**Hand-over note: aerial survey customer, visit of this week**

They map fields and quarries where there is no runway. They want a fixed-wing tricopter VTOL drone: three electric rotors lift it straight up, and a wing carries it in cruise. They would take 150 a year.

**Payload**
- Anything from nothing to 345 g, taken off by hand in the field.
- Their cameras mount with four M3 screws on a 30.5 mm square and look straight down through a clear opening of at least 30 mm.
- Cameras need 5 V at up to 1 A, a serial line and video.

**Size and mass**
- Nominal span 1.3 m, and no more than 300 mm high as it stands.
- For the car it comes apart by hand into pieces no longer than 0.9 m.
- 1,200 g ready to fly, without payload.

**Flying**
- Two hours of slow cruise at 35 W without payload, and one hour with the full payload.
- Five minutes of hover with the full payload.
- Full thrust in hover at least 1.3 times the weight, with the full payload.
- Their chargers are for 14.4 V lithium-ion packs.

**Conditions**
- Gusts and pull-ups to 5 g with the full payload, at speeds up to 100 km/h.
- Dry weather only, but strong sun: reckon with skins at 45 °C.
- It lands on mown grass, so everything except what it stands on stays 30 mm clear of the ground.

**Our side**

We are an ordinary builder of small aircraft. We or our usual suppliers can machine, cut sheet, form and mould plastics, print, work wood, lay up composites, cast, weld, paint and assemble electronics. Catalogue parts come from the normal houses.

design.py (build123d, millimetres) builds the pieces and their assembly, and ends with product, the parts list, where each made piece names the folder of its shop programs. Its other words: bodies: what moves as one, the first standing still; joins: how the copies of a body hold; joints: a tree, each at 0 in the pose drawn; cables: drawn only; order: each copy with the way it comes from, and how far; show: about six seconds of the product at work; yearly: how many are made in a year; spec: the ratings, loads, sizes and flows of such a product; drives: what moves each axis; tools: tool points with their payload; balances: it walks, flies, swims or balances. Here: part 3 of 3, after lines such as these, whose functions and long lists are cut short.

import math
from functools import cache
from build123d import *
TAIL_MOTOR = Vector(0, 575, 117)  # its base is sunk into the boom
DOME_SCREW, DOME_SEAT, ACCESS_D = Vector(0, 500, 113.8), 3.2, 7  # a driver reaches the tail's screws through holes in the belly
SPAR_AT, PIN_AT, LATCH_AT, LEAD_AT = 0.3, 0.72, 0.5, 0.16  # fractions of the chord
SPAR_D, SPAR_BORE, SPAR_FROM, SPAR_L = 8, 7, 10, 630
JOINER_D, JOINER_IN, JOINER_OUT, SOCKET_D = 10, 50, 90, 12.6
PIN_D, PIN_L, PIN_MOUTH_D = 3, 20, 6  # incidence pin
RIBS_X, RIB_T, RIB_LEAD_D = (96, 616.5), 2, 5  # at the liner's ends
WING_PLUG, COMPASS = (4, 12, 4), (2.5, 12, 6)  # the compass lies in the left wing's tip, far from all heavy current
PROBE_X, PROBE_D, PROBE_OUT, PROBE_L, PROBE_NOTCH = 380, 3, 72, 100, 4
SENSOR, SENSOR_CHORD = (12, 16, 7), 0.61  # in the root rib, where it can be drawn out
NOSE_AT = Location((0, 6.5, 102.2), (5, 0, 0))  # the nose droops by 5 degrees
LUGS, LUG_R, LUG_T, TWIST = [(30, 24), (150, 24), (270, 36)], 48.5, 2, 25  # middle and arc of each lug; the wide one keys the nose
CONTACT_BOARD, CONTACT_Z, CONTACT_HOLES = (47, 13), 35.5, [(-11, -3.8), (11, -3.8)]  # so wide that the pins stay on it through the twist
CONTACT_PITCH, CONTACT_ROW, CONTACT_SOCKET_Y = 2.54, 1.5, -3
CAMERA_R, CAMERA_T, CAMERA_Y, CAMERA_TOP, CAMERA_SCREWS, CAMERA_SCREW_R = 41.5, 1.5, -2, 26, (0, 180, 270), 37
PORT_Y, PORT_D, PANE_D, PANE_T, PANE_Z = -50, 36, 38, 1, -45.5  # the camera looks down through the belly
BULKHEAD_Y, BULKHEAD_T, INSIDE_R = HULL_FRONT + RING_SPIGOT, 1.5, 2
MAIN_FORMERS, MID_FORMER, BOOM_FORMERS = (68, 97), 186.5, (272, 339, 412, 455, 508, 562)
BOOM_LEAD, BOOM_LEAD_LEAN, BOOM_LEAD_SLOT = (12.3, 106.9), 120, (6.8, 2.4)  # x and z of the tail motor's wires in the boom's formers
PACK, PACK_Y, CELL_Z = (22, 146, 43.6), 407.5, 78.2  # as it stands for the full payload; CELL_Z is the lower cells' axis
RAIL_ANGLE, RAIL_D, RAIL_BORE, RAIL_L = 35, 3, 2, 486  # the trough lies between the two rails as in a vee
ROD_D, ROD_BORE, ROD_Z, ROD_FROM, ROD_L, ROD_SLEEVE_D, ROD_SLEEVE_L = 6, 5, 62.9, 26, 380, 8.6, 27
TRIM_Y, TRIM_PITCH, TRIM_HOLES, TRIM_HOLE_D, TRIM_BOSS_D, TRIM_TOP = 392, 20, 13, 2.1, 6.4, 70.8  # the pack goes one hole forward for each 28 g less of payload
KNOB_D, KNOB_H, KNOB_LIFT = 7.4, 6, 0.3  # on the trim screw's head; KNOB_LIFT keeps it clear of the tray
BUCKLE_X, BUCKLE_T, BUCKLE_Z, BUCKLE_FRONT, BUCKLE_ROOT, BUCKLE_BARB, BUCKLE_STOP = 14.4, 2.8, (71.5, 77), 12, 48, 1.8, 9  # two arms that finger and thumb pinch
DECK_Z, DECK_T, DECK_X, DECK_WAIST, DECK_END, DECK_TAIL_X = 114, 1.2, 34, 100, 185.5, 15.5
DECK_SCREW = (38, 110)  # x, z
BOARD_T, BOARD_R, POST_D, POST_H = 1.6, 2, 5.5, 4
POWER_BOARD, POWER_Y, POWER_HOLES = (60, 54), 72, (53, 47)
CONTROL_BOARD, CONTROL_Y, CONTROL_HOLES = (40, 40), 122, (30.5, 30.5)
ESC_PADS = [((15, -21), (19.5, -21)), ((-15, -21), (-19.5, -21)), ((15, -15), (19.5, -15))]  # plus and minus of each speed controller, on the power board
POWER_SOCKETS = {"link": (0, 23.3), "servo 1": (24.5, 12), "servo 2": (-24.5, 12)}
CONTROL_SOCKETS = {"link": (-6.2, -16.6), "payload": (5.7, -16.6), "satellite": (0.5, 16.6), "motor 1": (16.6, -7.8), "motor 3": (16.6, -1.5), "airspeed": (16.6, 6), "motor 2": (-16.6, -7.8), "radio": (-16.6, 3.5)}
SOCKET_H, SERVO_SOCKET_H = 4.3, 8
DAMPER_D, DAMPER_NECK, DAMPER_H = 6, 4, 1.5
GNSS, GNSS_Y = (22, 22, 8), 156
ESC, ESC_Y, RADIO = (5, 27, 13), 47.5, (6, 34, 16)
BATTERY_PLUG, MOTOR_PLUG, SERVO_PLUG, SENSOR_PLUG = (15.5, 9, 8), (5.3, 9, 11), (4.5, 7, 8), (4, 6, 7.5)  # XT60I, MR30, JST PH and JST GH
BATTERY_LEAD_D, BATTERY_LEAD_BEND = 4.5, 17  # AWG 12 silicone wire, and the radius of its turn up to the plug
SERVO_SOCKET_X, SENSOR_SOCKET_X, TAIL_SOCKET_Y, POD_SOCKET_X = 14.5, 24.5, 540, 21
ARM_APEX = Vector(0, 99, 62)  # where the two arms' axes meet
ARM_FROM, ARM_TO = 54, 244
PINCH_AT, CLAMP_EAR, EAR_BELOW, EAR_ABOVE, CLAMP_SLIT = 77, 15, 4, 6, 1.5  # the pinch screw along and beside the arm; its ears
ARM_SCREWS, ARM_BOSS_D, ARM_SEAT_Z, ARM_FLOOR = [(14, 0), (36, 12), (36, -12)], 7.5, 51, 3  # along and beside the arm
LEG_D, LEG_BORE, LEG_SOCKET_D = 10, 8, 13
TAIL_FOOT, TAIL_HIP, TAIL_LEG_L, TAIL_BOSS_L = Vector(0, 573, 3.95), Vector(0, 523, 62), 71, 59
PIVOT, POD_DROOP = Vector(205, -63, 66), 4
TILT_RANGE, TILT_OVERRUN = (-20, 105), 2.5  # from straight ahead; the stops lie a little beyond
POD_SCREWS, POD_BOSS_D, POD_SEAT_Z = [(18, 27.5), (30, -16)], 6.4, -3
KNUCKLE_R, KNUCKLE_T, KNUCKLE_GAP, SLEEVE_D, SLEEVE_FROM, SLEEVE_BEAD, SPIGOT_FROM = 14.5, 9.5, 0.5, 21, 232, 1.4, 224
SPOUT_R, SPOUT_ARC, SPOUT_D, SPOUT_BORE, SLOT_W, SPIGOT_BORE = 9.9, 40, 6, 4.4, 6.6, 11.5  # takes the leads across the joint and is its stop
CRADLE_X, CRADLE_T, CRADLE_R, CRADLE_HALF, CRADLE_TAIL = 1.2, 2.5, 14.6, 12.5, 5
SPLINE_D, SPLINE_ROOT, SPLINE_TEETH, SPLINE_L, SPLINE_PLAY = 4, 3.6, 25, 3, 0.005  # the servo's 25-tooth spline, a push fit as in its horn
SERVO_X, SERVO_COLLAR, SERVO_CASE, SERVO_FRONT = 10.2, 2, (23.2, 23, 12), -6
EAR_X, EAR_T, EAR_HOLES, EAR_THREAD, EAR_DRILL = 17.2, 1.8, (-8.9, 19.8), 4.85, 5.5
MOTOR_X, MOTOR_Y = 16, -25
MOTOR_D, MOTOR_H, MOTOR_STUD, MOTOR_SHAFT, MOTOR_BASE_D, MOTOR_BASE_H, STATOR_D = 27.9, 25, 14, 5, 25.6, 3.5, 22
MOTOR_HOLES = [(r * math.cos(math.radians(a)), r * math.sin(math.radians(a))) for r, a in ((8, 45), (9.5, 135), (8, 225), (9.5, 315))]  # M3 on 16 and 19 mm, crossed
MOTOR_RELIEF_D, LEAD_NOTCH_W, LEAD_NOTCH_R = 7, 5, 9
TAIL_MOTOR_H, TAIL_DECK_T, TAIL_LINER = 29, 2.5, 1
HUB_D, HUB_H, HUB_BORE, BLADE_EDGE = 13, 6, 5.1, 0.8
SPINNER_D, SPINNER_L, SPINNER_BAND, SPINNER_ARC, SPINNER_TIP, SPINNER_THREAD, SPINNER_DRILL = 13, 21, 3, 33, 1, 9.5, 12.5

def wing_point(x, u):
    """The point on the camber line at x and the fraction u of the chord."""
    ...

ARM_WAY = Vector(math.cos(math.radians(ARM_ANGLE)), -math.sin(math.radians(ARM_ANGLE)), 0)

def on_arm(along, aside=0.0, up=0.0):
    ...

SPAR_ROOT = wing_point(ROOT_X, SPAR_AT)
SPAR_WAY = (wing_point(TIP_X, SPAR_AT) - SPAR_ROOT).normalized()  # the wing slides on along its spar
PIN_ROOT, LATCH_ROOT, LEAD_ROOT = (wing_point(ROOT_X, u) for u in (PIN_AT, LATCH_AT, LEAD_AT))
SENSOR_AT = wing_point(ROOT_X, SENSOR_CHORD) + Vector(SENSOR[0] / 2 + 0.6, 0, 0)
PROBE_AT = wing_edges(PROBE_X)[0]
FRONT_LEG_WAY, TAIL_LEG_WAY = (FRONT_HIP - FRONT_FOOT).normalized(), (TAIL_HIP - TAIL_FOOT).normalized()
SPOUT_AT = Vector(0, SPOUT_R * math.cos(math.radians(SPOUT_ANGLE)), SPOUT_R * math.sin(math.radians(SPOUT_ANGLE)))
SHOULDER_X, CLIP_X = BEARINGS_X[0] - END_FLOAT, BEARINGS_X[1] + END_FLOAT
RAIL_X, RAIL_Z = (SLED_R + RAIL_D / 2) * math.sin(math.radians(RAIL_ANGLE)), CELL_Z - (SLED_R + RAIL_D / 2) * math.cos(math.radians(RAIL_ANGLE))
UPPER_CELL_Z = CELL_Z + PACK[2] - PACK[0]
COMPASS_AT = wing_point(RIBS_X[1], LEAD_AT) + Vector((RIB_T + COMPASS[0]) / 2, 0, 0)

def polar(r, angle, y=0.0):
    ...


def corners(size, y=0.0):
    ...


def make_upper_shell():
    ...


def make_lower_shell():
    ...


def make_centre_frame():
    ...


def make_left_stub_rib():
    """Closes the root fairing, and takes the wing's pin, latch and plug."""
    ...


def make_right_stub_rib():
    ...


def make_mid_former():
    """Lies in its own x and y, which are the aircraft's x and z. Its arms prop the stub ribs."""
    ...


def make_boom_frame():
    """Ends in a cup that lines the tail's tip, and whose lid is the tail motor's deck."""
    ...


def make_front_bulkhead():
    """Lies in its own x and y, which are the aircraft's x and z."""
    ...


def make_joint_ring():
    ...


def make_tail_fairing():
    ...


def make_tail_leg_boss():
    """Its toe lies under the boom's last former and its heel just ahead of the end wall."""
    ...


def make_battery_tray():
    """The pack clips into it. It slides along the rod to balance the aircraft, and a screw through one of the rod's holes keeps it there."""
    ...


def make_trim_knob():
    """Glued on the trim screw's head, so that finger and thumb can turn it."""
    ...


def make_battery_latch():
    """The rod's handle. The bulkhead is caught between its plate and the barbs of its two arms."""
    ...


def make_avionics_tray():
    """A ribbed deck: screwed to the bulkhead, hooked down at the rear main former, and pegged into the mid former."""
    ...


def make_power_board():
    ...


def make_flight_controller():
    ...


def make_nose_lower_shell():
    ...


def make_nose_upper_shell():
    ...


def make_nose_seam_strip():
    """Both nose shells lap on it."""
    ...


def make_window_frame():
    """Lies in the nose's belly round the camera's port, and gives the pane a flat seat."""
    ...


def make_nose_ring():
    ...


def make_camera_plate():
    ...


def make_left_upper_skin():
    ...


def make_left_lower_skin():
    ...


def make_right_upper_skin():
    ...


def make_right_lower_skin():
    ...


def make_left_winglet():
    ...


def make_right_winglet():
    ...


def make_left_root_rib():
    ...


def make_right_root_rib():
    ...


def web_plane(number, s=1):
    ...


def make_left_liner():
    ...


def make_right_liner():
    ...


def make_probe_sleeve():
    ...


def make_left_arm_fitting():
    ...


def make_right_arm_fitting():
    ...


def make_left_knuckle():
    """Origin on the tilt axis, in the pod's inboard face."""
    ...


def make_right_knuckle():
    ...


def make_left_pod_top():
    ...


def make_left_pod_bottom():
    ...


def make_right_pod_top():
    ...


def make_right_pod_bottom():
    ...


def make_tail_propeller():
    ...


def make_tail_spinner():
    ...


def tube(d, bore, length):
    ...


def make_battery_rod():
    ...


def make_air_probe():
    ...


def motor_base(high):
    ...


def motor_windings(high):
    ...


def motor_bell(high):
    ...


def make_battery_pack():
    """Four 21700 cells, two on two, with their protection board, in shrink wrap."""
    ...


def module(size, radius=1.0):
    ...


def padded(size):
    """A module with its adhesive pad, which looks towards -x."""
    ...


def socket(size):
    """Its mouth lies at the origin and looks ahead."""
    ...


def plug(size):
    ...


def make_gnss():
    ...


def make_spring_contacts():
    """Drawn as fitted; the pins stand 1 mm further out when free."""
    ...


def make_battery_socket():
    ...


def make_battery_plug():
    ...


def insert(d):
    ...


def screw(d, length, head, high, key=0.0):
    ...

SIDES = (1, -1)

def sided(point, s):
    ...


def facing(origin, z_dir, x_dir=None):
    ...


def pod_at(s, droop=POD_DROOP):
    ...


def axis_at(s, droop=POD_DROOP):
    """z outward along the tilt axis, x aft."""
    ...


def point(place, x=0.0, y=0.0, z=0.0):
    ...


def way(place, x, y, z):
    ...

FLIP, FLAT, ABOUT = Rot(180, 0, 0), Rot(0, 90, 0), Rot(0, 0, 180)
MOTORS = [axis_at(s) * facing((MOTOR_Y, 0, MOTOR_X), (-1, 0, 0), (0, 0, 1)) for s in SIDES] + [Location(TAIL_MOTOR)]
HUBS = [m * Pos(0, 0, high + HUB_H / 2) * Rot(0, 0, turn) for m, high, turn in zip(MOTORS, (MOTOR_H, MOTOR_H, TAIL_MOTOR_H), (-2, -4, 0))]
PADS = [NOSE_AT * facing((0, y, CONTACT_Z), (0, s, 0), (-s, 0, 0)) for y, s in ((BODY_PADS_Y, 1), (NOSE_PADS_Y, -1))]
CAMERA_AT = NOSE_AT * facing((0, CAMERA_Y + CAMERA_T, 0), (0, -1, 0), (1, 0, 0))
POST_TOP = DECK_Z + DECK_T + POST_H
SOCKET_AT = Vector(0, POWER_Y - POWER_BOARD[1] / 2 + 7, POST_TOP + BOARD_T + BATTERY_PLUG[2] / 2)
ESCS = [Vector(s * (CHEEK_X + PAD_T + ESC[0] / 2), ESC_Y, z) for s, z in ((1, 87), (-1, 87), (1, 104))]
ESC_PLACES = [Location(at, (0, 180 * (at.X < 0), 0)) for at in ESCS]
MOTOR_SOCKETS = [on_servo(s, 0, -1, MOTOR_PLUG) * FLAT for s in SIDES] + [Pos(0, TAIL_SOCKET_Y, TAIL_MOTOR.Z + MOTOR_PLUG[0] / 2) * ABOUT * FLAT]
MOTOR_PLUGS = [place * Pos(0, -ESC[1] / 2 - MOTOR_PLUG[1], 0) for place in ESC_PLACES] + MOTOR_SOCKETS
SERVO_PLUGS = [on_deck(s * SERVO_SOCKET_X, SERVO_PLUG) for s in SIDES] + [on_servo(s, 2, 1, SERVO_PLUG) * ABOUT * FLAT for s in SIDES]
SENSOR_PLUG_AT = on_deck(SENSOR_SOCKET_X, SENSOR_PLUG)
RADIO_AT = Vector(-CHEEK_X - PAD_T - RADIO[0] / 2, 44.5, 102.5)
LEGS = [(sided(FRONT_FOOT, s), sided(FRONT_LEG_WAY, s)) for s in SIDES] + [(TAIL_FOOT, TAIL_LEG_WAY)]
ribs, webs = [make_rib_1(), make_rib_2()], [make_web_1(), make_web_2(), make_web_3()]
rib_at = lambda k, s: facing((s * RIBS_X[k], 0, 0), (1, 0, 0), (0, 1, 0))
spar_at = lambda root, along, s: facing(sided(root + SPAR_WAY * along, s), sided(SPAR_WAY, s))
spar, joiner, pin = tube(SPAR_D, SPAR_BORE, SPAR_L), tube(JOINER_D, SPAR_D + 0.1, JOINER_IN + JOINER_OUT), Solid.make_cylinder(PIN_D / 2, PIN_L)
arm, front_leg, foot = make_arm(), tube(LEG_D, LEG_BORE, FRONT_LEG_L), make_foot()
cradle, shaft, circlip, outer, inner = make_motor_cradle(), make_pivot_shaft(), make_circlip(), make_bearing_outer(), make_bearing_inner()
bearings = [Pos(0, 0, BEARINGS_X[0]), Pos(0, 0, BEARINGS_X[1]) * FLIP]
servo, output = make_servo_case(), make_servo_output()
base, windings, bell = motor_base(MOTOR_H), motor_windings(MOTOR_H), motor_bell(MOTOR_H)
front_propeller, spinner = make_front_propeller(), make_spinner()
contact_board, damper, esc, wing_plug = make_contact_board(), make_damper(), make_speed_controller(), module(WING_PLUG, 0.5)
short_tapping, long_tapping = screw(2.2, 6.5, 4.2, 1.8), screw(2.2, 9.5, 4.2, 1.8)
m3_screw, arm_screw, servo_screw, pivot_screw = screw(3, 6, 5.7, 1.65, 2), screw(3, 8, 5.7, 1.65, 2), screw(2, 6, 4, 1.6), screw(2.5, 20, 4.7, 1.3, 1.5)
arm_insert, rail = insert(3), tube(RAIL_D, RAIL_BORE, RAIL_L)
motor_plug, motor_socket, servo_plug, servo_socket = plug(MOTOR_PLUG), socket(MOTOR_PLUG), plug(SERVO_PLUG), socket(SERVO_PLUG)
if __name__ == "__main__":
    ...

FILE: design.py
    assembly = Compound(children=[
        Location() * make_upper_shell(),  # Upper shell-1
        Location() * make_lower_shell(),  # Lower shell-1
        Location() * make_centre_frame(),  # Centre frame-1
        Location() * make_left_stub_rib(),  # Left stub rib-1
        Location() * make_right_stub_rib(),  # Right stub rib-1
        facing((0, MID_FORMER + RIB_T / 2, 0), (0, -1, 0), (1, 0, 0)) * make_mid_former(),  # Mid former-1
        Location() * make_boom_frame(),  # Boom frame-1
        *[facing((s * RAIL_X, BULKHEAD_Y + BULKHEAD_T, RAIL_Z), (0, 1, 0)) * rail for s in SIDES],  # Rail
        facing((0, BULKHEAD_Y + BULKHEAD_T, 0), (0, -1, 0), (1, 0, 0)) * make_front_bulkhead(),  # Front bulkhead-1
        Location() * make_joint_ring(),  # Joint ring-1
        Location() * make_tail_fairing(),  # Tail fairing-1
        Pos(DOME_SCREW) * FLIP * long_tapping,  # Fairing screw-1
        Location() * make_tail_leg_boss(),  # Tail leg boss-1
        facing(*LEGS[2]) * tube(LEG_D, LEG_BORE, TAIL_LEG_L),  # Tail leg-1
        *[facing(*leg) * front_leg for leg in LEGS[:2]],  # Front leg
        *[facing(*leg) * foot for leg in LEGS],  # Foot
        Location() * make_battery_tray(),  # Battery tray-1
        Pos(0, PACK_Y, CELL_Z - PACK[0] / 2) * make_battery_pack(),  # Battery-1
        facing((0, ROD_FROM, ROD_Z), (0, 1, 0), (0, 0, 1)) * make_battery_rod(),  # Battery rod-1
        Location() * make_battery_latch(),  # Battery latch-1
        Pos(0, TRIM_Y, TRIM_TOP) * insert(2),  # Trim insert-1
        Pos(0, TRIM_Y, TRIM_TOP) * screw(2, 12, 4, 1.6),  # Trim screw-1
        Pos(0, TRIM_Y, TRIM_TOP + KNOB_LIFT) * make_trim_knob(),  # Trim knob-1
        Location() * make_avionics_tray(),  # Avionics tray-1
        *[facing((s * DECK_SCREW[0], BULKHEAD_Y - 2, DECK_SCREW[1]), (0, -1, 0)) * long_tapping for s in SIDES],  # Tray screw
        Pos(0, POWER_Y, POST_TOP) * make_power_board(),  # Power board-1
        *[Pos(x, y, POST_TOP + BOARD_T) * short_tapping for x, y in corners(POWER_HOLES, POWER_Y)],  # Power board screw
        Pos(SOCKET_AT) * make_battery_socket(),  # Battery socket-1
        Pos(SOCKET_AT) * make_battery_plug(),  # Battery plug-1
        Pos(0, CONTROL_Y, POST_TOP + DAMPER_H) * make_flight_controller(),  # Flight controller-1
        *[Pos(x, y, POST_TOP) * damper for x, y in corners(CONTROL_HOLES, CONTROL_Y)],  # Damper
        *[Pos(x, y, POST_TOP + BOARD_T + 2 * DAMPER_H) * long_tapping for x, y in corners(CONTROL_HOLES, CONTROL_Y)],  # Damper screw
        *[place * esc for place in ESC_PLACES],  # Speed controller
        *[place * motor_plug for place in MOTOR_PLUGS],  # Motor plug
        *[place * motor_socket for place in MOTOR_SOCKETS],  # Motor socket
        *[place * servo_plug for place in SERVO_PLUGS],  # Servo plug
        *[place * servo_socket for place in SERVO_PLUGS],  # Servo socket
        SENSOR_PLUG_AT * plug(SENSOR_PLUG),  # Sensor plug-1
        SENSOR_PLUG_AT * socket(SENSOR_PLUG),  # Sensor socket-1
        Pos(RADIO_AT) * ABOUT * padded(RADIO),  # Radio-1
        Pos(0, GNSS_Y, DECK_Z + DECK_T) * make_gnss(),  # Satellite receiver-1
        NOSE_AT * make_nose_upper_shell(),  # Nose upper shell-1
        NOSE_AT * Rot(0, 180, 0) * make_nose_lower_shell(),  # Nose lower shell-1
        NOSE_AT * make_nose_seam_strip(),  # Nose seam strip-1
        NOSE_AT * make_window_frame(),  # Window frame-1
        NOSE_AT * Pos(0, PORT_Y, PANE_Z) * Solid.make_cylinder(PANE_D / 2, PANE_T),  # Window-1
        NOSE_AT * make_nose_ring(),  # Nose ring-1
        CAMERA_AT * make_camera_plate(),  # Camera plate-1
        *[NOSE_AT * facing(polar(CAMERA_SCREW_R, a, CAMERA_Y + CAMERA_T), (0, 1, 0)) * short_tapping for a in CAMERA_SCREWS],  # Camera plate screw
        *[pads * contact_board for pads in PADS],  # Contact board
        *[pads * Pos(x, y, 0) * FLIP * short_tapping for pads in PADS for x, y in CONTACT_HOLES],  # Contact board screw
        PADS[1] * make_spring_contacts(),  # Spring contacts-1
        Location() * make_left_upper_skin(),  # Left upper skin-1
        Location() * make_left_lower_skin(),  # Left lower skin-1
        Location() * make_right_upper_skin(),  # Right upper skin-1
        Location() * make_right_lower_skin(),  # Right lower skin-1
        Location() * make_left_winglet(),  # Left winglet-1
        Location() * make_right_winglet(),  # Right winglet-1
        Location() * make_left_root_rib(),  # Left root rib-1
        Location() * make_right_root_rib(),  # Right root rib-1
        *[rib_at(0, s) * ribs[0] for s in SIDES],  # Rib 1
        *[rib_at(1, s) * ribs[1] for s in SIDES],  # Rib 2
        *[web_plane(1, s).location * webs[0] for s in SIDES],  # Web 1
        *[web_plane(2, s).location * webs[1] for s in SIDES],  # Web 2
        *[web_plane(3, s).location * webs[2] for s in SIDES],  # Web 3
        Location() * make_left_liner(),  # Left liner-1
        Location() * make_right_liner(),  # Right liner-1
        *[spar_at(SPAR_ROOT, SPAR_FROM, s) * spar for s in SIDES],  # Spar
        *[spar_at(SPAR_ROOT, -JOINER_IN, s) * joiner for s in SIDES],  # Joiner
        *[spar_at(PIN_ROOT, -PIN_L / 2, s) * pin for s in SIDES],  # Incidence pin
        Location() * make_probe_sleeve(),  # Probe sleeve-1
        facing(PROBE_AT - Vector(0, PROBE_OUT, 0), (0, 1, 0)) * make_air_probe(),  # Air probe-1
        Pos(SENSOR_AT) * module(SENSOR),  # Airspeed sensor-1
        Pos(COMPASS_AT) * module(COMPASS, 0.5),  # Compass-1
        *[Pos(LEAD_ROOT) * Pos(s * WING_PLUG[0] / 2, 0, 0) * wing_plug for s in SIDES],  # Wing plug
        Location() * make_left_arm_fitting(),  # Left arm fitting-1
        Location() * make_right_arm_fitting(),  # Right arm fitting-1
        *[Pos(sided(on_arm(*spot, ARM_SEAT_Z - ARM_APEX.Z), s)) * FLIP * arm_insert for s in SIDES for spot in ARM_SCREWS],  # Insert
        *[Pos(sided(on_arm(*spot, ARM_SEAT_Z - ARM_FLOOR - ARM_APEX.Z), s)) * FLIP * arm_screw for s in SIDES for spot in ARM_SCREWS],  # Arm screw
        *[Pos(sided(on_arm(PINCH_AT, CLAMP_EAR, -EAR_BELOW), s)) * FLIP * long_tapping for s in SIDES],  # Pinch screw
        *[facing(sided(on_arm(ARM_FROM), s), (0, 0, 1), sided(ARM_WAY, s)) * arm for s in SIDES],  # Arm
        pod_at(1, 0) * make_left_knuckle(),  # Left knuckle-1
        pod_at(-1, 0) * make_right_knuckle(),  # Right knuckle-1
        *[axis_at(s, 0) * shaft for s in SIDES],  # Pivot shaft
        *[axis_at(s, 0) * Pos(0, 0, -KNUCKLE_T) * FLIP * pivot_screw for s in SIDES],  # Pivot screw
        *[axis_at(s, 0) * Pos(0, 0, CLIP_X + 0.05) * circlip for s in SIDES],  # Circlip
        *[axis_at(s, 0) * seat * inner for s in SIDES for seat in bearings],  # Bearing inner ring
        *[axis_at(s) * seat * outer for s in SIDES for seat in bearings],  # Bearing outer ring
        *[axis_at(s) * cradle for s in SIDES],  # Motor cradle
        *[axis_at(s) * servo for s in SIDES],  # Servo case
        *[axis_at(s, 0) * output for s in SIDES],  # Servo output
        *[axis_at(s) * Pos(y, 0, EAR_X + EAR_T) * servo_screw for s in SIDES for y in EAR_HOLES],  # Servo screw
        pod_at(1) * make_left_pod_top(),  # Left pod top-1
        pod_at(1) * make_left_pod_bottom(),  # Left pod bottom-1
        pod_at(-1) * make_right_pod_top(),  # Right pod top-1
        pod_at(-1) * make_right_pod_bottom(),  # Right pod bottom-1
        *[pod_at(s) * Pos(s * x, y, POD_SEAT_Z) * FLIP * long_tapping for s in SIDES for x, y in POD_SCREWS],  # Pod screw
        *[motor * base for motor in MOTORS[:2]],  # Motor base
        *[motor * windings for motor in MOTORS[:2]],  # Motor windings
        *[motor * bell for motor in MOTORS[:2]],  # Motor bell
        MOTORS[2] * motor_base(TAIL_MOTOR_H),  # Tail motor base-1
        MOTORS[2] * motor_windings(TAIL_MOTOR_H),  # Tail motor windings-1
        MOTORS[2] * motor_bell(TAIL_MOTOR_H),  # Tail motor bell-1
        *[motor * Pos(x, y, -wall) * FLIP * m3_screw for motor, wall in zip(MOTORS, (CRADLE_T, CRADLE_T, TAIL_DECK_T)) for x, y in MOTOR_HOLES],  # Motor screw
        *[hub * front_propeller for hub in HUBS[:2]],  # Front propeller
        HUBS[2] * make_tail_propeller(),  # Tail propeller-1
        *[hub * Pos(0, 0, HUB_H / 2) * Rot(0, 0, 45) * spinner for hub in HUBS[:2]],  # Spinner
        HUBS[2] * Pos(0, 0, HUB_H / 2) * make_tail_spinner(),  # Tail spinner-1
    ])


def copies(name, *numbers):
    return [f"{name}-{n}" for n in numbers]


def made(name, material, finish, **more):
    return {name: {"folder": name.lower().replace(" ", "_"), "material": material, "finish": finish, **more}}


def bought(name, what, material, finish, grams, **more):
    return {name: {"bought": what, "material": material, "finish": finish, "grams": grams, **more}}


def thread(d, pitch, start, end, male=False):
    return {"male": male, "d": d, "pitch": pitch, "from": list(start), "to": list(end)}


def put(names, towards=None, travel=40, **more):
    step = {"put": [names] if isinstance(names, str) else names, **more}
    return step if towards is None else {**step, "from": list(Vector(towards)), "travel": travel}


def cable(d, finish, *stops):
    """Stops are points on the airframe, or (body, point)."""
    stops = [stop if isinstance(stop[0] if isinstance(stop, tuple) else 0, str) else ("airframe", stop) for stop in stops]
    spots = [Vector(at) for _, at in stops]
    legs = [(b - a).normalized() for a, b in zip(spots, spots[1:])]
    return {"d": d, "finish": finish, "through": [[body, list(at), list((a + b).normalized())] for (body, _), at, a, b in zip(stops, spots, legs[:1] + legs, legs + legs[-1:])]}


ORANGE, BLACK, CARBON = "#e2871c paint", "#26282c plastic", "#2c2b2b plastic"
UP, DOWN, AHEAD, AFT = (0, 0, 1), (0, 0, -1), (0, -1, 0), (0, 1, 0)
NOSE_AFT, NOSE_UP = way(NOSE_AT, 0, 1, 0), way(NOSE_AT, 0, 0, 1)
STUB_RIBS = ("Left stub rib-1", "Right stub rib-1")
HANDS = [(1, 1, "Left", "left"), (2, -1, "Right", "right")]

MOTOR_KINDS = [  # name, what it is, height, grams of base, windings and bell
    ("Motor", "brushless outrunner motor 2212, 980 KV, 0.09 ohm, 16.8 V, 18 A and 26 A peak, shaft M5", MOTOR_H, (7.4, 23.8, 24.8)),
    ("Tail motor", "brushless outrunner motor 2216, 600 KV, 0.17 ohm, 16.8 V, 11 A and 16 A peak, shaft M5 left-hand thread", TAIL_MOTOR_H, (8, 32, 30))]
SERVO_NAME = "digital mini servo 23 x 12 x 25, coreless, steel gears 300:1, 150 degrees of travel, 0.5 N m at 6 V, 1.5 A"
BEARING_NAME = "flanged ball bearing MF106ZZ, 6 x 10 x 3"
PHASES, WIRE = (-1, 0, 1), 1.9  # the three AWG 20 silicone wires of a motor, and their pitch side by side


def pod_copies(n, side):
    pair = (2 * n - 1, 2 * n)
    return [f"{side} pod top-1", f"{side} pod bottom-1", f"Motor cradle-{n}", f"Servo case-{n}", f"Motor base-{n}", f"Motor windings-{n}",
            f"Motor socket-{n}", f"Motor plug-{n + 3}", f"Servo socket-{n + 2}", f"Servo plug-{n + 2}",
            *copies("Bearing outer ring", *pair), *copies("Servo screw", *pair), *copies("Pod screw", *pair), *copies("Motor screw", *range(4 * n - 3, 4 * n + 1))]


def wing_joins(n, side):
    skins = [f"{side} upper skin-1", f"{side} lower skin-1"]
    root, tip, sheet, inner, outer = inside = [f"{side} root rib-1", f"{side} winglet-1", f"{side} liner-1", f"Rib 1-{n}", f"Rib 2-{n}"]
    pairs = [skins, *[[skin, piece] for skin in skins for piece in inside], *[[f"Web {k}-{n}", sheet] for k in (1, 2, 3)], *[[f"Spar-{n}", piece] for piece in (f"Joiner-{n}", tip, outer, f"Web 1-{n}")],
             [f"Joiner-{n}", root], [f"Joiner-{n}", inner], [f"Incidence pin-{n}", root]]
    return [[*pair, "glue"] for pair in pairs] + [[root, f"{side} stub rib-1", "snap"]]


def arm_joins(n, side):
    return [[f"Arm-{n}", f"{side} arm fitting-1", "clamp"], [f"Arm-{n}", f"{side} knuckle-1", "glue"], [f"Front leg-{n}", f"{side} arm fitting-1", "glue"], [f"Foot-{n}", f"Front leg-{n}", "press"],
            [f"Pivot shaft-{n}", f"{side} knuckle-1", "glue"], [f"Circlip-{n}", f"Pivot shaft-{n}", "snap"],
            *[[f"Bearing outer ring-{k}", f"Motor cradle-{n}", "press"] for k in (2 * n - 1, 2 * n)]]


def motor_copies(n):
    return [f"Motor {part}-{n}" if n < 3 else f"Tail motor {part}-1" for part in ("base", "windings", "bell")]


def motor_pieces(kind, what, high, grams):
    return {**bought(f"{kind} base", what, "aluminium 7075", "black anodised", grams[0], threads=[thread(3, 0.5, (x, y, 0), (x, y, MOTOR_BASE_H)) for x, y in MOTOR_HOLES]),
            **bought(f"{kind} windings", what, "copper on silicon steel", "copper", grams[1]),
            **bought(f"{kind} bell", what, "aluminium and steel", "black anodised", grams[2], threads=[thread(MOTOR_SHAFT, 0.8, (0, 0, high), (0, 0, high + MOTOR_STUD), True)])}


def motor_steps(n, aft, travel=8):
    return [put(motor_copies(n), -aft), put(copies("Motor screw", *range(4 * n - 3, 4 * n + 1)), aft, travel)]


def wing_steps(n, s, side, name):
    out = sided(SPAR_WAY, s)
    frame = [put(f"Spar-{n}"), put(f"Joiner-{n}", -out, 100), put(f"{side} root rib-1", -out, 80), put(f"Incidence pin-{n}", -out), put(f"Rib 1-{n}", out, 620), put(f"Rib 2-{n}", out)]
    probe = [put("Probe sleeve-1", UP), put("Air probe-1", AHEAD)] if s > 0 else []
    if s > 0:
        frame += [put("Wing plug-1", (-1, 0, 0), 6), put("Airspeed sensor-1", (-1, 0, 0), 14), put("Compass-1", out, 10)]
    frame += [put(f"{side} winglet-1", out), put([f"Web {k}-{n}" for k in (1, 2, 3)], UP), put(f"{side} liner-1", in_place="wound")]
    return [{"group": f"{name} wing", "steps": [{"group": f"{name} wing frame", "steps": frame}, put(f"{side} lower skin-1"), put(f"@{name} wing frame", UP), *probe, put(f"{side} upper skin-1", UP)]}, put(f"@{name} wing", out, 70)]


def arm_steps(n, s, side, name):
    out, along, up, aft = Vector(s, 0, 0), sided(ARM_WAY, s), way(pod_at(s), 0, 0, 1), way(pod_at(s), 0, 1, 0)
    pair = (2 * n - 1, 2 * n)
    pod = [put(f"Motor cradle-{n}"), *[put([f"Bearing outer ring-{k}", f"Bearing inner ring-{k}"], out * d, 20) for k, d in zip(pair, (-1, 1))], put(f"Pivot shaft-{n}", -out, 20), put(f"Circlip-{n}", out, 20),
           *motor_steps(n, aft), put([f"Servo case-{n}", f"Servo output-{n}"], out), put(copies("Servo screw", *pair), out),
           put(f"Motor socket-{n}", -up, 10), put(f"Motor plug-{n + 3}", -aft, 5), put(f"Servo socket-{n + 2}", up, 10), put(f"Servo plug-{n + 2}", aft, 5),
           put(f"{side} pod top-1", up), put(f"{side} pod bottom-1", -up), put(copies("Pod screw", *pair), -up)]
    arm = [put(f"Arm-{n}"), put(f"{side} knuckle-1", along), {"group": f"{name} pod", "steps": pod}, put(f"@{name} pod", out, 20), put(f"Pivot screw-{n}", -out, 22)]
    return [put(f"{side} arm fitting-1", DOWN), put(copies("Arm screw", *range(3 * n - 2, 3 * n + 1)), DOWN, 12), {"group": f"{name} arm", "steps": arm}, put(f"@{name} arm", along), put(f"Pinch screw-{n}", DOWN, 12),
            put(f"Front leg-{n}", -LEGS[n - 1][1], 20), put(f"Foot-{n}", -LEGS[n - 1][1], 10)]


def on_power(spot, above=0.0):
    return Vector(spot[0], POWER_Y + spot[1], POST_TOP + BOARD_T + above)


def power_socket(name):
    """The way out of a socket on the power board."""
    return [on_power(POWER_SOCKETS[name], (SOCKET_H if name == "link" else SERVO_SOCKET_H) + rise) for rise in (-1, 2.5)]


def control_socket(name):
    x, y = CONTROL_SOCKETS[name]
    return [Vector(x, CONTROL_Y + y, POST_TOP + DAMPER_H + BOARD_T + SOCKET_H + rise) for rise in (-1, 2)]


def lead_pair(*stops):
    """Supply and signals out; return and signals back."""
    return [cable(1.6, finish, *[Vector(at) + Vector(x, 0, 0) for at in stops]) for x, finish in ((1, "#c0281e plastic"), (-1, "black rubber"))]


def pin(place, size, k=0, end=-1):
    """Where a wire leaves the back of a plug (-1) or socket (1); k counts its poles from the middle."""
    return point(place, 0, end * size[1], 0.3 * size[2] * k)


def service_loop(n, k):
    """From a controller's plug round through the bulkhead, with the slack that lets a hand draw the plug."""
    at, s = pin(MOTOR_PLUGS[n - 1], MOTOR_PLUG), math.copysign(1, ESCS[n - 1].X)
    return [at + Vector(s * x, y, k * pitch) for x, y, pitch in ((0, 0, 3.3), (1.3, -3.4, 2.5), (6.2, -5.6, WIRE), (11.2, -3.2, WIRE), (13, 4, WIRE))]


def arm_cables(n, s, name):
    """The motor's three phases and the servo's lead: from the tray's plugs through arm, spout and a slack loop to the pod's sockets, and on from their plugs."""
    here = lambda x, y, z: (s * x, y, z)
    in_pod = lambda x, y, z: (f"{name} pod", point(pod_at(s), s * x, y, z))
    on_pod = lambda *where: (f"{name} pod", pin(*where))

    def through_arm(aside, up):
        spout = [sided(PIVOT + SPOUT_AT.rotate(Axis.X, math.degrees(up / SPOUT_R)) + Vector(x, 0, 0), s) for x in (-1, 2, 5)]
        return [sided(on_arm(*at), s) for at in ((29.5, aside, 7), (33, aside, 1.5), (40, aside, -1), (60, aside, 0), (150, aside / 2, up / 2), (225, 0, up), (245, 0, up))] + spout

    phases = [cable(1.8, "black rubber", *service_loop(n, k), here(31, 45, 84 + WIRE * k), here(25 + k, 62, 81 + 1.5 * k), here(22.5 + WIRE * k, 68.5, 80), here(22 + WIRE * k, 77 + k, 77), *through_arm(WIRE * k - 1, WIRE * (k - 1)),
                    *[in_pod(x, y, WIRE * k - 10.3) for x, y in ((9, 9), (9.5, 16), (12, 20.5), (17, 21.5))], in_pod(POD_SOCKET_X + 2 * k, 16.5, k - 9.5), on_pod(MOTOR_SOCKETS[n - 1], MOTOR_PLUG, s * k, 1)) for k in PHASES]
    tails = [cable(1.8, "black rubber", on_pod(MOTOR_SOCKETS[n - 1], MOTOR_PLUG, s * k), in_pod(19 + 2.2 * k, -15, -10), *[in_pod(MOTOR_X + k, y, -10.2 - 1.6 * abs(k)) for y in (-21, MOTOR_Y - 2)]) for k in PHASES]
    servo = [
        (*power_socket(f"servo {n}"), here(25, 74, 131.5), here(23, 56, 130.5), here(19, 43, 123.5), here(SERVO_SOCKET_X, 34, 118), pin(SERVO_PLUGS[n - 1], SERVO_PLUG, 0, 1)),
        (pin(SERVO_PLUGS[n - 1], SERVO_PLUG), here(17.5, 11, 116), here(25, 9.5, 112.5), here(33.5, 11, 108), here(37, 17, 100), here(38, 28, 95), here(36, 48, 87), here(29.5, 62, 83), here(27.3, 68.5, 82), here(27, 79, 78),
         *through_arm(3.1, 2.6), in_pod(9, 11, -1), in_pod(9.5, 9.5, 6), in_pod(9.5, 2, 10.5), in_pod(11, -8, 10.5), in_pod(17, -12.5, 9), in_pod(POD_SOCKET_X, -9, 8.3), on_pod(SERVO_PLUGS[n + 1], SERVO_PLUG, 0, 1)),
        (on_pod(SERVO_PLUGS[n + 1], SERVO_PLUG), in_pod(22, 14, 8.3), in_pod(26, 20, 7), in_pod(30, 22.5, 3), in_pod(32, 20.5, 0.5), in_pod(32, 17, 0))]
    return phases + tails + [cable(2.2, "#b8402a plastic", *stops) for stops in servo]


def tail_cables(k):
    """One phase of the tail motor. It is threaded through the formers before the shells are closed, and stays there."""
    beside = polar(WIRE * k, BOOM_LEAD_LEAN)
    ahead = [Vector(x, y, z + WIRE * k) for x, y, z in ((31, 45, 98), (27, 62, 90), (24, 68.5, 88), (24, 98, 88), (23, 140, 96), (22, MID_FORMER + 1, 102))]
    boom = [Vector(BOOM_LEAD[0], y, BOOM_LEAD[1]) + beside for y in (BOOM_FORMERS[0] - 12, *BOOM_FORMERS[:-1], BOOM_FORMERS[-2] + 4)]
    rise = [Vector(9.5, 518, 111.5) + beside, Vector(5.5 - 0.9 * k, 523 - k, 117.5), Vector(1.5 - 2.5 * k, 527.5, 119.5)]
    return [cable(1.8, "black rubber", *service_loop(3, k), *ahead, *boom, *rise, pin(MOTOR_SOCKETS[2], MOTOR_PLUG, k, 1)),
            cable(1.8, "black rubber", pin(MOTOR_SOCKETS[2], MOTOR_PLUG, k), *[TAIL_MOTOR + Vector(-WIRE * k, y, 1.8) for y in (-18, -LEAD_NOTCH_R - 0.5)])]


def battery_cable(d, finish, x, turn):
    """Twisted along the rod, so that it makes no field; what is spare when the pack stands forward lies in one loop on the rod."""
    start, back = TRIM_Y - 20, SOCKET_AT.Y + 2 - 2 * BATTERY_PLUG[1]
    twisted = [Vector(0, y, CELL_Z + 4) + polar(BATTERY_LEAD_D / 2 + 0.7, turn + 4.5 * (start - y)) for y in range(start, BUCKLE_ROOT, -20)]
    bend = [Vector(x, back - 4, SOCKET_AT.Z - BATTERY_LEAD_BEND) + Vector(0, 0, -BATTERY_LEAD_BEND).rotate(Axis.X, -a) for a in range(30, 181, 15)]
    return cable(d, finish, (x, PACK_Y, UPPER_CELL_Z - 5), (x, PACK_Y - 10, UPPER_CELL_Z - 7), *twisted, *bend, (x, back, SOCKET_AT.Z))


def feed_cables(n):
    """Plus, minus and signal of one speed controller; all lie inboard of the rails that the deck slides on."""
    at = ESCS[n - 1]
    s, face = math.copysign(1, at.X), abs(at.X) + ESC[0] / 2
    here = lambda x, y, z: (s * x, y, z)
    feeds = []
    for k, finish in enumerate(("#c0281e plastic", "black rubber")):
        pad = on_power(ESC_PADS[n - 1][k], -BOARD_T)
        y, lane = pad.Y + 2 * k - 2, 24 + (n != 3)
        feeds.append(cable(1.8, finish, pad, here(abs(pad.X) + 0.8, y, DECK_Z + 1), here(20.5 + k, y, DECK_Z - 1.8), here(lane, y, DECK_Z - 6), here(lane - 0.5, y, at.Z + 1), here(face, y, at.Z - 3)))
    lane = 21.5 + 1.1 * (n == 3)
    return feeds + [cable(1, "white plastic", *control_socket(f"motor {n}"), here(lane + 1, 108, 127), here(lane + 1, 102, 120.5), here(lane, 96, 117), here(lane, 63, 117), here(lane, 59, DECK_Z - 1), here(lane + 1, 59.5, at.Z + 5), here(face, 59.5, at.Z + 2))]


def over_joiner(x):
    return [wing_point(x, u) + Vector(0, 0, rise) for u, rise in ((SPAR_AT + 0.08, 5), (SPAR_AT, 6.7), (SPAR_AT - 0.06, 5.5))]


def air_hose(k):
    """Pitot (0) or static (1) pressure, from the sensor over the joiner and along the wing's front cell to the probe."""
    start, rise, end = SENSOR_AT + Vector(SENSOR[0] / 2, 4 * k, 0), Vector(0, 0, 2 * k - 1), PROBE_AT + Vector(0, PROBE_L - PROBE_OUT, 0)
    hole = wing_point(RIBS_X[0], LEAD_AT) + Vector(0, 0.7, 0) + rise
    return cable(2, "clear", start, start + Vector(6 + 2 * k, -1, 0), wing_point(86 + 2.5 * k, LATCH_AT), *over_joiner(84 + 2.5 * k), hole + Vector(-7, 3, 0), hole, *[wing_point(x, LEAD_AT + 0.02) + rise for x in (135, 230, 330)],
                 end + Vector(-18, -6, 0) + rise, end + Vector(-7, 5, 0) + rise, end + Vector(0, 5, 0) + rise, end + rise / 2)


product = {
    "name": "Tilt-rotor tricopter flying wing, 1.3 m span",
    "yearly": 150,
    "balances": True,  # it flies
    "pieces": {
        **made("Upper shell", "ABS", ORANGE), **made("Lower shell", "ABS", ORANGE),
        **made("Centre frame", "PA12", "grey plastic"), **made("Boom frame", "PA12", "grey plastic"),
        **made("Front bulkhead", "phenolic laminate", CARBON), **made("Camera plate", "phenolic laminate", CARBON),
        **made("Joint ring", "PA12", BLACK),
        **made("Tail fairing", "PA12", BLACK), **made("Tail leg boss", "PA12", ORANGE),
        **made("Battery tray", "PA12", BLACK), **made("Battery latch", "PA12", BLACK), **made("Trim knob", "PA12", BLACK), **made("Avionics tray", "PA12", BLACK),
        **made("Power board", "FR4", "green plastic"), **made("Flight controller", "FR4", "green plastic"), **made("Contact board", "FR4", "green plastic"),
        **made("Nose upper shell", "ABS", ORANGE), **made("Nose lower shell", "ABS", ORANGE), **made("Nose ring", "PA12", BLACK),
        **made("Nose seam strip", "PA12", "grey plastic"), **made("Window frame", "PA12", BLACK),
        **{k: v for side in ("Left", "Right") for name, material, finish in (
            ("upper skin", "ABS", ORANGE), ("lower skin", "ABS", ORANGE), ("winglet", "PA12", ORANGE), ("root rib", "PA12", BLACK), ("stub rib", "PA12", BLACK),
            ("arm fitting", "PA12", BLACK), ("knuckle", "PA12", BLACK), ("pod top", "PA12", BLACK), ("pod bottom", "PA12", BLACK)) for k, v in made(f"{side} {name}", material, finish).items()},
        **made("Rib 1", "plywood", "plywood"), **made("Rib 2", "plywood", "plywood"), **{k: v for n in (1, 2, 3) for k, v in made(f"Web {n}", "foam", "#e6dcb0 plastic").items()},
        **made("Mid former", "plywood", "plywood"),
        **made("Probe sleeve", "PA12", BLACK),
        **made("Motor cradle", "aluminium 6061-T6", "black anodised", threads=[thread(2, 0.4, (y, 0, EAR_X), (y, 0, EAR_X - EAR_THREAD)) for y in EAR_HOLES]),
        **made("Pivot shaft", "stainless steel 303", "stainless steel"),
        **{k: v for name in ("Spinner", "Tail spinner") for k, v in made(name, "aluminium 6061-T6", "black anodised", threads=[thread(MOTOR_SHAFT, 0.8, (0, 0, 0), (0, 0, SPINNER_THREAD))]).items()},  # the tail's thread is left-handed
        **bought("Front propeller", "carbon propeller 9 x 9 inch, bore 5, balanced", "carbon fibre", CARBON, 10),
        **bought("Tail propeller", "carbon propeller 14 x 5.5 inch, clockwise, bore 5, balanced", "carbon fibre", CARBON, 19),
        **{k: v for side in ("Left", "Right") for k, v in bought(f"{side} liner", "rigid PVC foam sheet 1.5 mm, 80 kg/m3, cut to size and folded warm", "foam", "#e6dcb0 plastic", 21).items()},
        **bought("Window", "coated acrylic window disc 38 x 1", "acrylic", "clear", 1.4),
        **bought("Arm", "carbon tube 16 x 14, cut to 190 and notched", "carbon fibre", "#3a3634 plastic", 14),
        **bought("Battery rod", "roll-wrapped carbon tube 6 x 5, cut to 380 and cross-drilled", "carbon fibre", CARBON, 5),
        **bought("Spar", "carbon tube 8 x 7, cut to 630", "carbon fibre", CARBON, 11.5),
        **bought("Joiner", "telescoping carbon tube 10 x 8.1, cut to 140", "carbon fibre", CARBON, 5.9),
        **bought("Rail", "carbon tube 3 x 2, cut to 486", "carbon fibre", CARBON, 2.9),
        **bought("Front leg", "carbon tube 10 x 8, cut to 57", "carbon fibre", CARBON, 2.5),
        **bought("Tail leg", "carbon tube 10 x 8, cut to 71", "carbon fibre", CARBON, 3.1),
        **bought("Foot", "rubber end plug for tube 10 x 8", "rubber", "black rubber", 0.5),
        **{k: v for kind in MOTOR_KINDS for k, v in motor_pieces(*kind).items()},
        **bought("Servo case", SERVO_NAME, "aluminium", "#8a1f24 paint", 18.5),
        **bought("Servo output", SERVO_NAME, "steel", "steel", 0.5, threads=[thread(2.5, 0.45, (0, 0, SERVO_X - SPLINE_L), (0, 0, SERVO_X - SPLINE_L + 5.5))]),
        **bought("Bearing outer ring", BEARING_NAME, "bearing steel", "steel", 0.5), **bought("Bearing inner ring", BEARING_NAME, "bearing steel", "steel", 0.3),
        **bought("Circlip", "shaft circlip DIN 471 6 x 0.7", "spring steel", "blackened steel", 0.1, flexible=True),
        **bought("Battery", "lithium-ion battery pack of four tabless cells 21700, 14.4 V 5 Ah 60 A, 0.04 ohm, with protection board, 70 A fuse and thermistor", "lithium-ion cells", "#2456a8 plastic", 290),
        **bought("Battery socket", "connector XT60IPW-M with signal pin, 60 A", "PA6 and brass", "yellow plastic", 3.5), **bought("Battery plug", "connector XT60I-F on the battery's lead, 60 A", "PA6 and brass", "yellow plastic", 3.5),
        **bought("Speed controller", "brushless speed controller 4S 35 A, with heat spreader and MR30 socket", "circuit board", "black plastic", 7.5),
        **{k: v for what, kind, grams in (("Motor", "MR30, 3 poles, 30 A", 1.3), ("Servo", "JST PH for wires, 3 poles, 2 A", 0.3), ("Sensor", "JST GH for wires, 4 poles, 1 A", 0.2)) for half in ("plug", "socket")
           for k, v in bought(f"{what} {half}", f"connector {half} {kind}", "PA6 and brass", "yellow plastic" if what == "Motor" else "white plastic", grams).items()},
        **bought("Radio", "data and video radio module 2.4 GHz, 5 V 2 W", "circuit board", "aluminium", 9),
        **bought("Satellite receiver", "GNSS receiver, 5 V 0.2 W", "circuit board and ceramic", "#c9b48a plastic", 8),
        **bought("Compass", "three-axis compass module, I2C, 5 V", "circuit board", "green plastic", 0.5),
        **bought("Airspeed sensor", "differential pressure sensor module, I2C, 5 V", "circuit board", "white plastic", 2),
        **bought("Air probe", "pitot-static tube 3 x 100", "stainless steel", "stainless steel", 3),
        **bought("Wing plug", "spring contact connector, 4 poles, stroke 1.5, 1 A", "PA6 and brass", "black plastic", 0.4),
        **bought("Spring contacts", "spring pin block, 6 poles in two rows at 2.54 mm, 9.5 high, stroke 2, 2 A", "PA6 and brass", "gold", 0.5),
        **bought("Damper", "silicone damping grommet for a 4 mm hole", "silicone", "#3a78c8 plastic", 0.1),
        "Incidence pin": {"bought": "ISO2338 3x20"}, "Insert": {"bought": "INSERT M3x4"}, "Trim insert": {"bought": "INSERT M2x4"}, "Trim screw": {"bought": "ISO7045 M2x12"},
        "Motor screw": {"bought": "ISO7380 M3x6"}, "Arm screw": {"bought": "ISO7380 M3x8"}, "Servo screw": {"bought": "ISO7045 M2x6"}, "Pivot screw": {"bought": "ISO7380 M2.5x20", "finish": "stainless steel"},
        **{name: {"bought": "TAPPING 2.2x6.5"} for name in ("Power board screw", "Camera plate screw", "Contact board screw")},
        **{name: {"bought": "TAPPING 2.2x9.5"} for name in ("Fairing screw", "Tray screw", "Damper screw", "Pinch screw", "Pod screw")},
    },
    "bodies": {
        "airframe": ["Lower shell-1"],
        **{f"{name} pod": pod_copies(n, side) for n, _, side, name in HANDS},
        **{f"{name} rotor": [f"Motor bell-{n}", f"Front propeller-{n}", f"Spinner-{n}"] for n, _, _, name in HANDS},
        "tail rotor": ["Tail motor bell-1", "Tail propeller-1", "Tail spinner-1"],
    },
    "joins": [
        ["Upper shell-1", "Lower shell-1", "glue"], ["Nose upper shell-1", "Nose lower shell-1", "glue"],
        *[[shell, piece, "glue"] for shell in ("Upper shell-1", "Lower shell-1") for piece in ("Centre frame-1", "Mid former-1", "Boom frame-1", "Front bulkhead-1", "Joint ring-1", *STUB_RIBS)],
        *[[rib, frame, "glue"] for rib in STUB_RIBS for frame in ("Centre frame-1", "Mid former-1")],
        *[[rail, frame, "glue"] for rail in copies("Rail", 1, 2) for frame in ("Centre frame-1", "Mid former-1", "Boom frame-1")],
        *[[shell, piece, "glue"] for shell in ("Nose upper shell-1", "Nose lower shell-1") for piece in ("Nose ring-1", "Nose seam strip-1")],
        ["Window frame-1", "Nose lower shell-1", "glue"], ["Window-1", "Window frame-1", "glue"],
        ["Nose ring-1", "Joint ring-1", "snap"],  # a bayonet that a sprung detent keeps shut
        ["Tail leg boss-1", "Lower shell-1", "glue"], ["Tail leg boss-1", "Boom frame-1", "glue"], ["Tail leg-1", "Tail leg boss-1", "glue"], ["Foot-3", "Tail leg-1", "press"],
        *[[bush, "Centre frame-1", "press"] for bush in copies("Insert", *range(1, 7))], ["Trim insert-1", "Battery tray-1", "press"],  # knurled, and melted in with a hot tip
        ["Trim knob-1", "Trim screw-1", "glue"], ["Battery-1", "Battery tray-1", "snap"], ["Battery rod-1", "Battery latch-1", "glue"], ["Battery latch-1", "Front bulkhead-1", "snap"],
        ["Battery socket-1", "Power board-1", "solder"], ["Spring contacts-1", "Contact board-2", "solder"],
        ["Battery plug-1", "Battery socket-1", "press"], ["Sensor plug-1", "Sensor socket-1", "press"], *[[f"Servo plug-{n}", f"Servo socket-{n}", "press"] for n in (1, 2, 3, 4)],
        *[[f"Motor plug-{n + k}", f"{holder}-{n}", "press"] for n in (1, 2, 3) for k, holder in ((0, "Speed controller"), (3, "Motor socket"))],  # plugs that their sprung contacts hold
        *[[unit, "Avionics tray-1", "glue"] for unit in (*copies("Speed controller", 1, 2, 3), "Radio-1", "Satellite receiver-1", *copies("Servo socket", 1, 2), "Sensor socket-1")],
        *[[unit, f"Servo case-{n}", "glue"] for n in (1, 2) for unit in (f"Motor socket-{n}", f"Servo socket-{n + 2}")], ["Motor socket-3", "Boom frame-1", "glue"],
        ["Airspeed sensor-1", "Left root rib-1", "glue"], ["Compass-1", "Rib 2-1", "glue"],  # on adhesive pads that peel off
        *[[damper, "Flight controller-1", "snap"] for damper in copies("Damper", 1, 2, 3, 4)],
        ["Probe sleeve-1", "Left lower skin-1", "glue"], ["Air probe-1", "Probe sleeve-1", "glue"],
        ["Wing plug-1", "Left root rib-1", "glue"], ["Wing plug-2", "Left stub rib-1", "glue"],
        *[join for n, _, side, _ in HANDS for join in wing_joins(n, side) + arm_joins(n, side)],
    ],
    "joints": [
        *[{"name": f"{name} tilt", "type": "hinge", "on": "airframe", "moves": f"{name} pod", "at": list(sided(PIVOT, s)), "axis": [-1, 0, 0], "range": [end + POD_DROOP for end in TILT_RANGE]} for _, s, _, name in HANDS],
        *[{"name": f"{name} rotor", "type": "hinge", "on": f"{name} pod", "moves": f"{name} rotor", "at": list(MOTORS[n - 1].position), "axis": list(way(MOTORS[n - 1], 0, 0, 1))} for n, _, _, name in HANDS],
        {"name": "tail rotor", "type": "hinge", "on": "airframe", "moves": "tail rotor", "at": list(TAIL_MOTOR), "axis": [0, 0, -1]},
    ],
    # Balance: the neutral point lies at y = 215. The pack's place on its rod keeps the centre of mass at y = 175 to 180 from the full payload to none, and reflex and washout trim that at 18 to 15 m/s with the pods level.
    # 980 KV gives 0.0097 N m an ampere, 600 KV 0.0159. Each motor is cooled by its rotor's wash.
    # Hovering with the full payload asks 5.2 N of each front rotor (7200 rpm, 0.13 N m, 14 A) and 6.4 N of the tail (4050 rpm, 0.12 N m, 8 A).
    "drives": [
        *[{"joint": f"{name} tilt", "by": [f"Servo output-{n}", f"Servo case-{n}"], "rated": 0.17, "peak": 0.5, "speed": 500} for n, _, _, name in HANDS],
        *[{"joint": f"{name} rotor", "by": motor_copies(n)[::2], "rated": rated, "peak": peak, "speed": rpm * 6}
          for n, name, rated, peak, rpm in ((1, "left", 0.16, 0.24, 9000), (2, "right", 0.16, 0.24, 9000), (3, "tail", 0.16, 0.24, 5050))],
    ],
    "tools": [{"on": "Camera plate-1", "at": list(point(NOSE_AT, 0, PORT_Y, 0)), "payload_kg": 0.345}],
    # Rails: 14.4 V 60 A from the battery through two AWG 12 silicone wires and its XT60I plug, which is the isolator, to the power board; there 6 V 3 A for the servos and 5 V 2 A for the rest.
    # The flight controller runs on that 5 V and makes 3.3 V 0.6 A of it. What leaves the fuselage passes a current-limiting switch: 1 A to the payload, 0.1 A to the left wing.
    # Motors: each has a 35 A speed controller, fed from the power board by two AWG 18 wires, with a signal lead from the flight controller and three AWG 20 phase wires.
    # Servos: a three-core lead from the power board, which hands on the flight controller's pulses; each servo has its own position sensor. No axis has a brake.
    # Each arm is wired on the bench and has plugs at both ends, so arms, motors, servos and tray come off without solder. The payload's lead unplugs at its contact board.
    # Sensors: gyro, accelerometer and barometer on the flight controller; satellite receiver, radio, airspeed sensor and compass (through the wing plug, on a bus of their own) and payload (through the contact boards, with video for the radio) on its sockets.
    # Each kind of lead has its own number of poles there, so that none fits another's socket: power board 9, satellite receiver 7, payload 6, radio 5, wing 4, speed controllers 2.
    # The pack's thermistor reaches the flight controller through the battery plug's signal pin and the power board; at 60 C it ends the hover.
    # Stop: the radio's disarm command makes the flight controller cut all three speed controllers.
    "cables": [
        battery_cable(BATTERY_LEAD_D, "#c0281e plastic", -3.6, 180), battery_cable(BATTERY_LEAD_D, "black rubber", 3.6, 0), battery_cable(1, "white plastic", 0, 90),
        *[lead for n in (1, 2, 3) for lead in feed_cables(n)],
        *[lead for n, s, _, name in HANDS for lead in arm_cables(n, s, name)],
        *[lead for k in PHASES for lead in tail_cables(k)],
        *lead_pair(*power_socket("link"), (-3, 100.5, 131), *control_socket("link")[::-1]),
        cable(2, "grey plastic", *control_socket("satellite"), (0, 142.5, 128), (0, 143.5, 121), (0, GNSS_Y - GNSS[1] / 2, DECK_Z + 3)),
        cable(2, "grey plastic", *control_socket("radio"), (-22, 120, 128.5), (-25, 109, 126), (-23.5, 102, 120), (-19.5, 96, 117), (-19.5, 63, 117), (-20.5, 56.5, 113), (-24, 55.5, 108), RADIO_AT + Vector(-RADIO[0] / 2, 10, 0)),
        cable(1.2, "black rubber", RADIO_AT + Vector(-RADIO[0] / 2, -13, 0), (-24.5, 29, 105), *[(-SENSOR_SOCKET_X, BULKHEAD_Y + 4, z) for z in (111, 118, 129)]),  # antenna
        *lead_pair(*control_socket("payload"), (7, 96, 133), (5, 70, 135), (0, 40, 137), *[point(PADS[0], 0, CONTACT_SOCKET_Y, BOARD_T + SOCKET_H + rise) for rise in (4, -1)]),
        cable(1.6, "grey plastic", *control_socket("airspeed"), (23, 125, 128), (29, 104, 125), (29.5, 70, 124), (29, 46, 125), (26, 35, 119), pin(SENSOR_PLUG_AT, SENSOR_PLUG, 0, 1)),
        cable(1.6, "grey plastic", pin(SENSOR_PLUG_AT, SENSOR_PLUG), (27, 12.5, 117), (34, 12, 113), (40.5, 14, 104.5), (42, 22, 101), (46, 44, 102), (52, 60, 101.5), LEAD_ROOT - Vector(7, 1, 0), LEAD_ROOT - Vector(WING_PLUG[0], 0, 0)),
        cable(1.6, "grey plastic", LEAD_ROOT + Vector(WING_PLUG[0], 3, 0), LEAD_ROOT + Vector(12, 8, 0), *over_joiner(81)[::-1], wing_point(83, LATCH_AT), SENSOR_AT + Vector(12, -5.5, 0), SENSOR_AT + Vector(SENSOR[0] / 2, -4, 0)),
        cable(1.6, "grey plastic", LEAD_ROOT + Vector(WING_PLUG[0], -2, 0), *[wing_point(x, LEAD_AT) - Vector(0, 1.2, 0) for x in (80, RIBS_X[0], 300)], wing_point(PROBE_X, LEAD_AT + 0.04) + Vector(0, 0, 3.5), *[wing_point(x, LEAD_AT) for x in (450, RIBS_X[1] - 4)], COMPASS_AT - Vector(COMPASS[0] / 2, 0, 0)),
        air_hose(0), air_hose(1),
    ],
    "order": [
        put("Lower shell-1"),
        {"group": "frame", "steps": [
            put("Centre frame-1"), put(copies("Insert", *range(1, 7)), DOWN, 10), put(copies("Rail", 1, 2), AHEAD, RAIL_L + 10), put("Mid former-1", AFT, 340), put("Boom frame-1", AFT, 250), put("Motor socket-3", UP, 10),
            *[put(rib, sided(SPAR_WAY, s), 25) for rib, s in zip(STUB_RIBS, SIDES)], put("Wing plug-2", (1, 0, 0), 10)]},
        put("@frame", UP, 80), put("Front bulkhead-1", UP, 80), put("Upper shell-1", UP, 80),
        {"group": "joint ring", "steps": [put("Joint ring-1"), put("Contact board-1", path=[list(NOSE_UP * -8), list(NOSE_AFT * -30)]), put(copies("Contact board screw", 1, 2), -NOSE_AFT, 20)]},
        put("@joint ring", AHEAD),
        *motor_steps(3, Vector(DOWN), 60), put("Motor plug-6", AFT, 5), put("Tail fairing-1", UP), put("Fairing screw-1", DOWN, 70),
        put("Tail leg boss-1", DOWN), put("Tail leg-1", -TAIL_LEG_WAY), put("Foot-3", -TAIL_LEG_WAY, 10),
        *[step for hand in HANDS for step in arm_steps(*hand)],
        {"group": "avionics", "steps": [
            put("Avionics tray-1"),
            {"group": "power board", "steps": [put("Power board-1"), put("Battery socket-1", UP)]}, put("@power board", UP), put(copies("Power board screw", 1, 2, 3, 4), UP),
            {"group": "flight controller", "steps": [put("Flight controller-1"), put(copies("Damper", 1, 2, 3, 4), UP, 10)]}, put("@flight controller", UP), put(copies("Damper screw", 1, 2, 3, 4), UP),
            put(copies("Speed controller", 1, 3), (1, 0, 0)), put(["Speed controller-2", "Radio-1"], (-1, 0, 0)), put(["Satellite receiver-1", *copies("Servo socket", 1, 2), "Sensor socket-1"], UP)]},
        put("@avionics", AHEAD, 200), put(copies("Tray screw", 1, 2), AHEAD), put([*copies("Motor plug", 1, 2, 3), *copies("Servo plug", 1, 2), "Sensor plug-1"], AHEAD, 30),
        *[step for hand in HANDS for step in wing_steps(*hand)],
        *[put(name, way(hub, 0, 0, 1), 20) for hub, names in zip(HUBS, (("Front propeller-1", "Spinner-1"), ("Front propeller-2", "Spinner-2"), ("Tail propeller-1", "Tail spinner-1"))) for name in names],
        {"group": "battery", "steps": [put("Battery tray-1"), put("Trim insert-1", UP, 10), put("Battery rod-1", AHEAD), put("Trim screw-1", UP, 20), put("Trim knob-1", UP, 10), put("Battery latch-1", AHEAD), put("Battery-1", UP)]},
        put("@battery", AHEAD, 560), put("Battery plug-1", AHEAD, 60),
        {"group": "nose", "steps": [
            put("Nose ring-1"),
            {"group": "nose contacts", "steps": [put("Contact board-2"), put("Spring contacts-1", NOSE_AFT, 10)]}, put("@nose contacts", path=[list(NOSE_UP * -8), list(NOSE_AFT * 30)]), put(copies("Contact board screw", 3, 4), NOSE_AFT, 20),
            put("Nose lower shell-1", -NOSE_UP, 70), put("Window frame-1", NOSE_UP, 60), put("Window-1", NOSE_UP, 60), put("Nose seam strip-1", NOSE_UP, 20),
            put("Nose upper shell-1", NOSE_UP, 70), put("Camera plate-1", NOSE_AFT, 20), put(copies("Camera plate screw", 1, 2, 3), NOSE_AFT, 20)]},
        put("@nose", -NOSE_AFT, turn={"at": list(NOSE_AT.position), "axis": list(NOSE_AFT), "angle": TWIST - 0.5}),
    ],
    "show": [
        {"move": {"left tilt": 94, "right tilt": 94}, "seconds": 1.2},
        {"move": {"left rotor": 1080, "right rotor": 1080, "tail rotor": 720}, "seconds": 1.2, "steady": True},
        {"move": {"left tilt": 108, "right tilt": 76, "left rotor": 1800, "right rotor": 1800, "tail rotor": 1260}, "seconds": 0.8, "steady": True},
        {"move": {"left tilt": 76, "right tilt": 108, "left rotor": 2520, "right rotor": 2520, "tail rotor": 1800}, "seconds": 0.8, "steady": True},
        {"move": {"left tilt": 48, "right tilt": 48, "left rotor": 3600, "right rotor": 3600, "tail rotor": 2160}, "seconds": 1.2, "steady": True},
        {"move": {"left tilt": 0, "right tilt": 0}, "seconds": 0.8},
    ],
    "spec": {"size": [1300, 770, 250], "grams": 1200, "volts": 14.4, "watts": 35, "run_hours": 2},
}
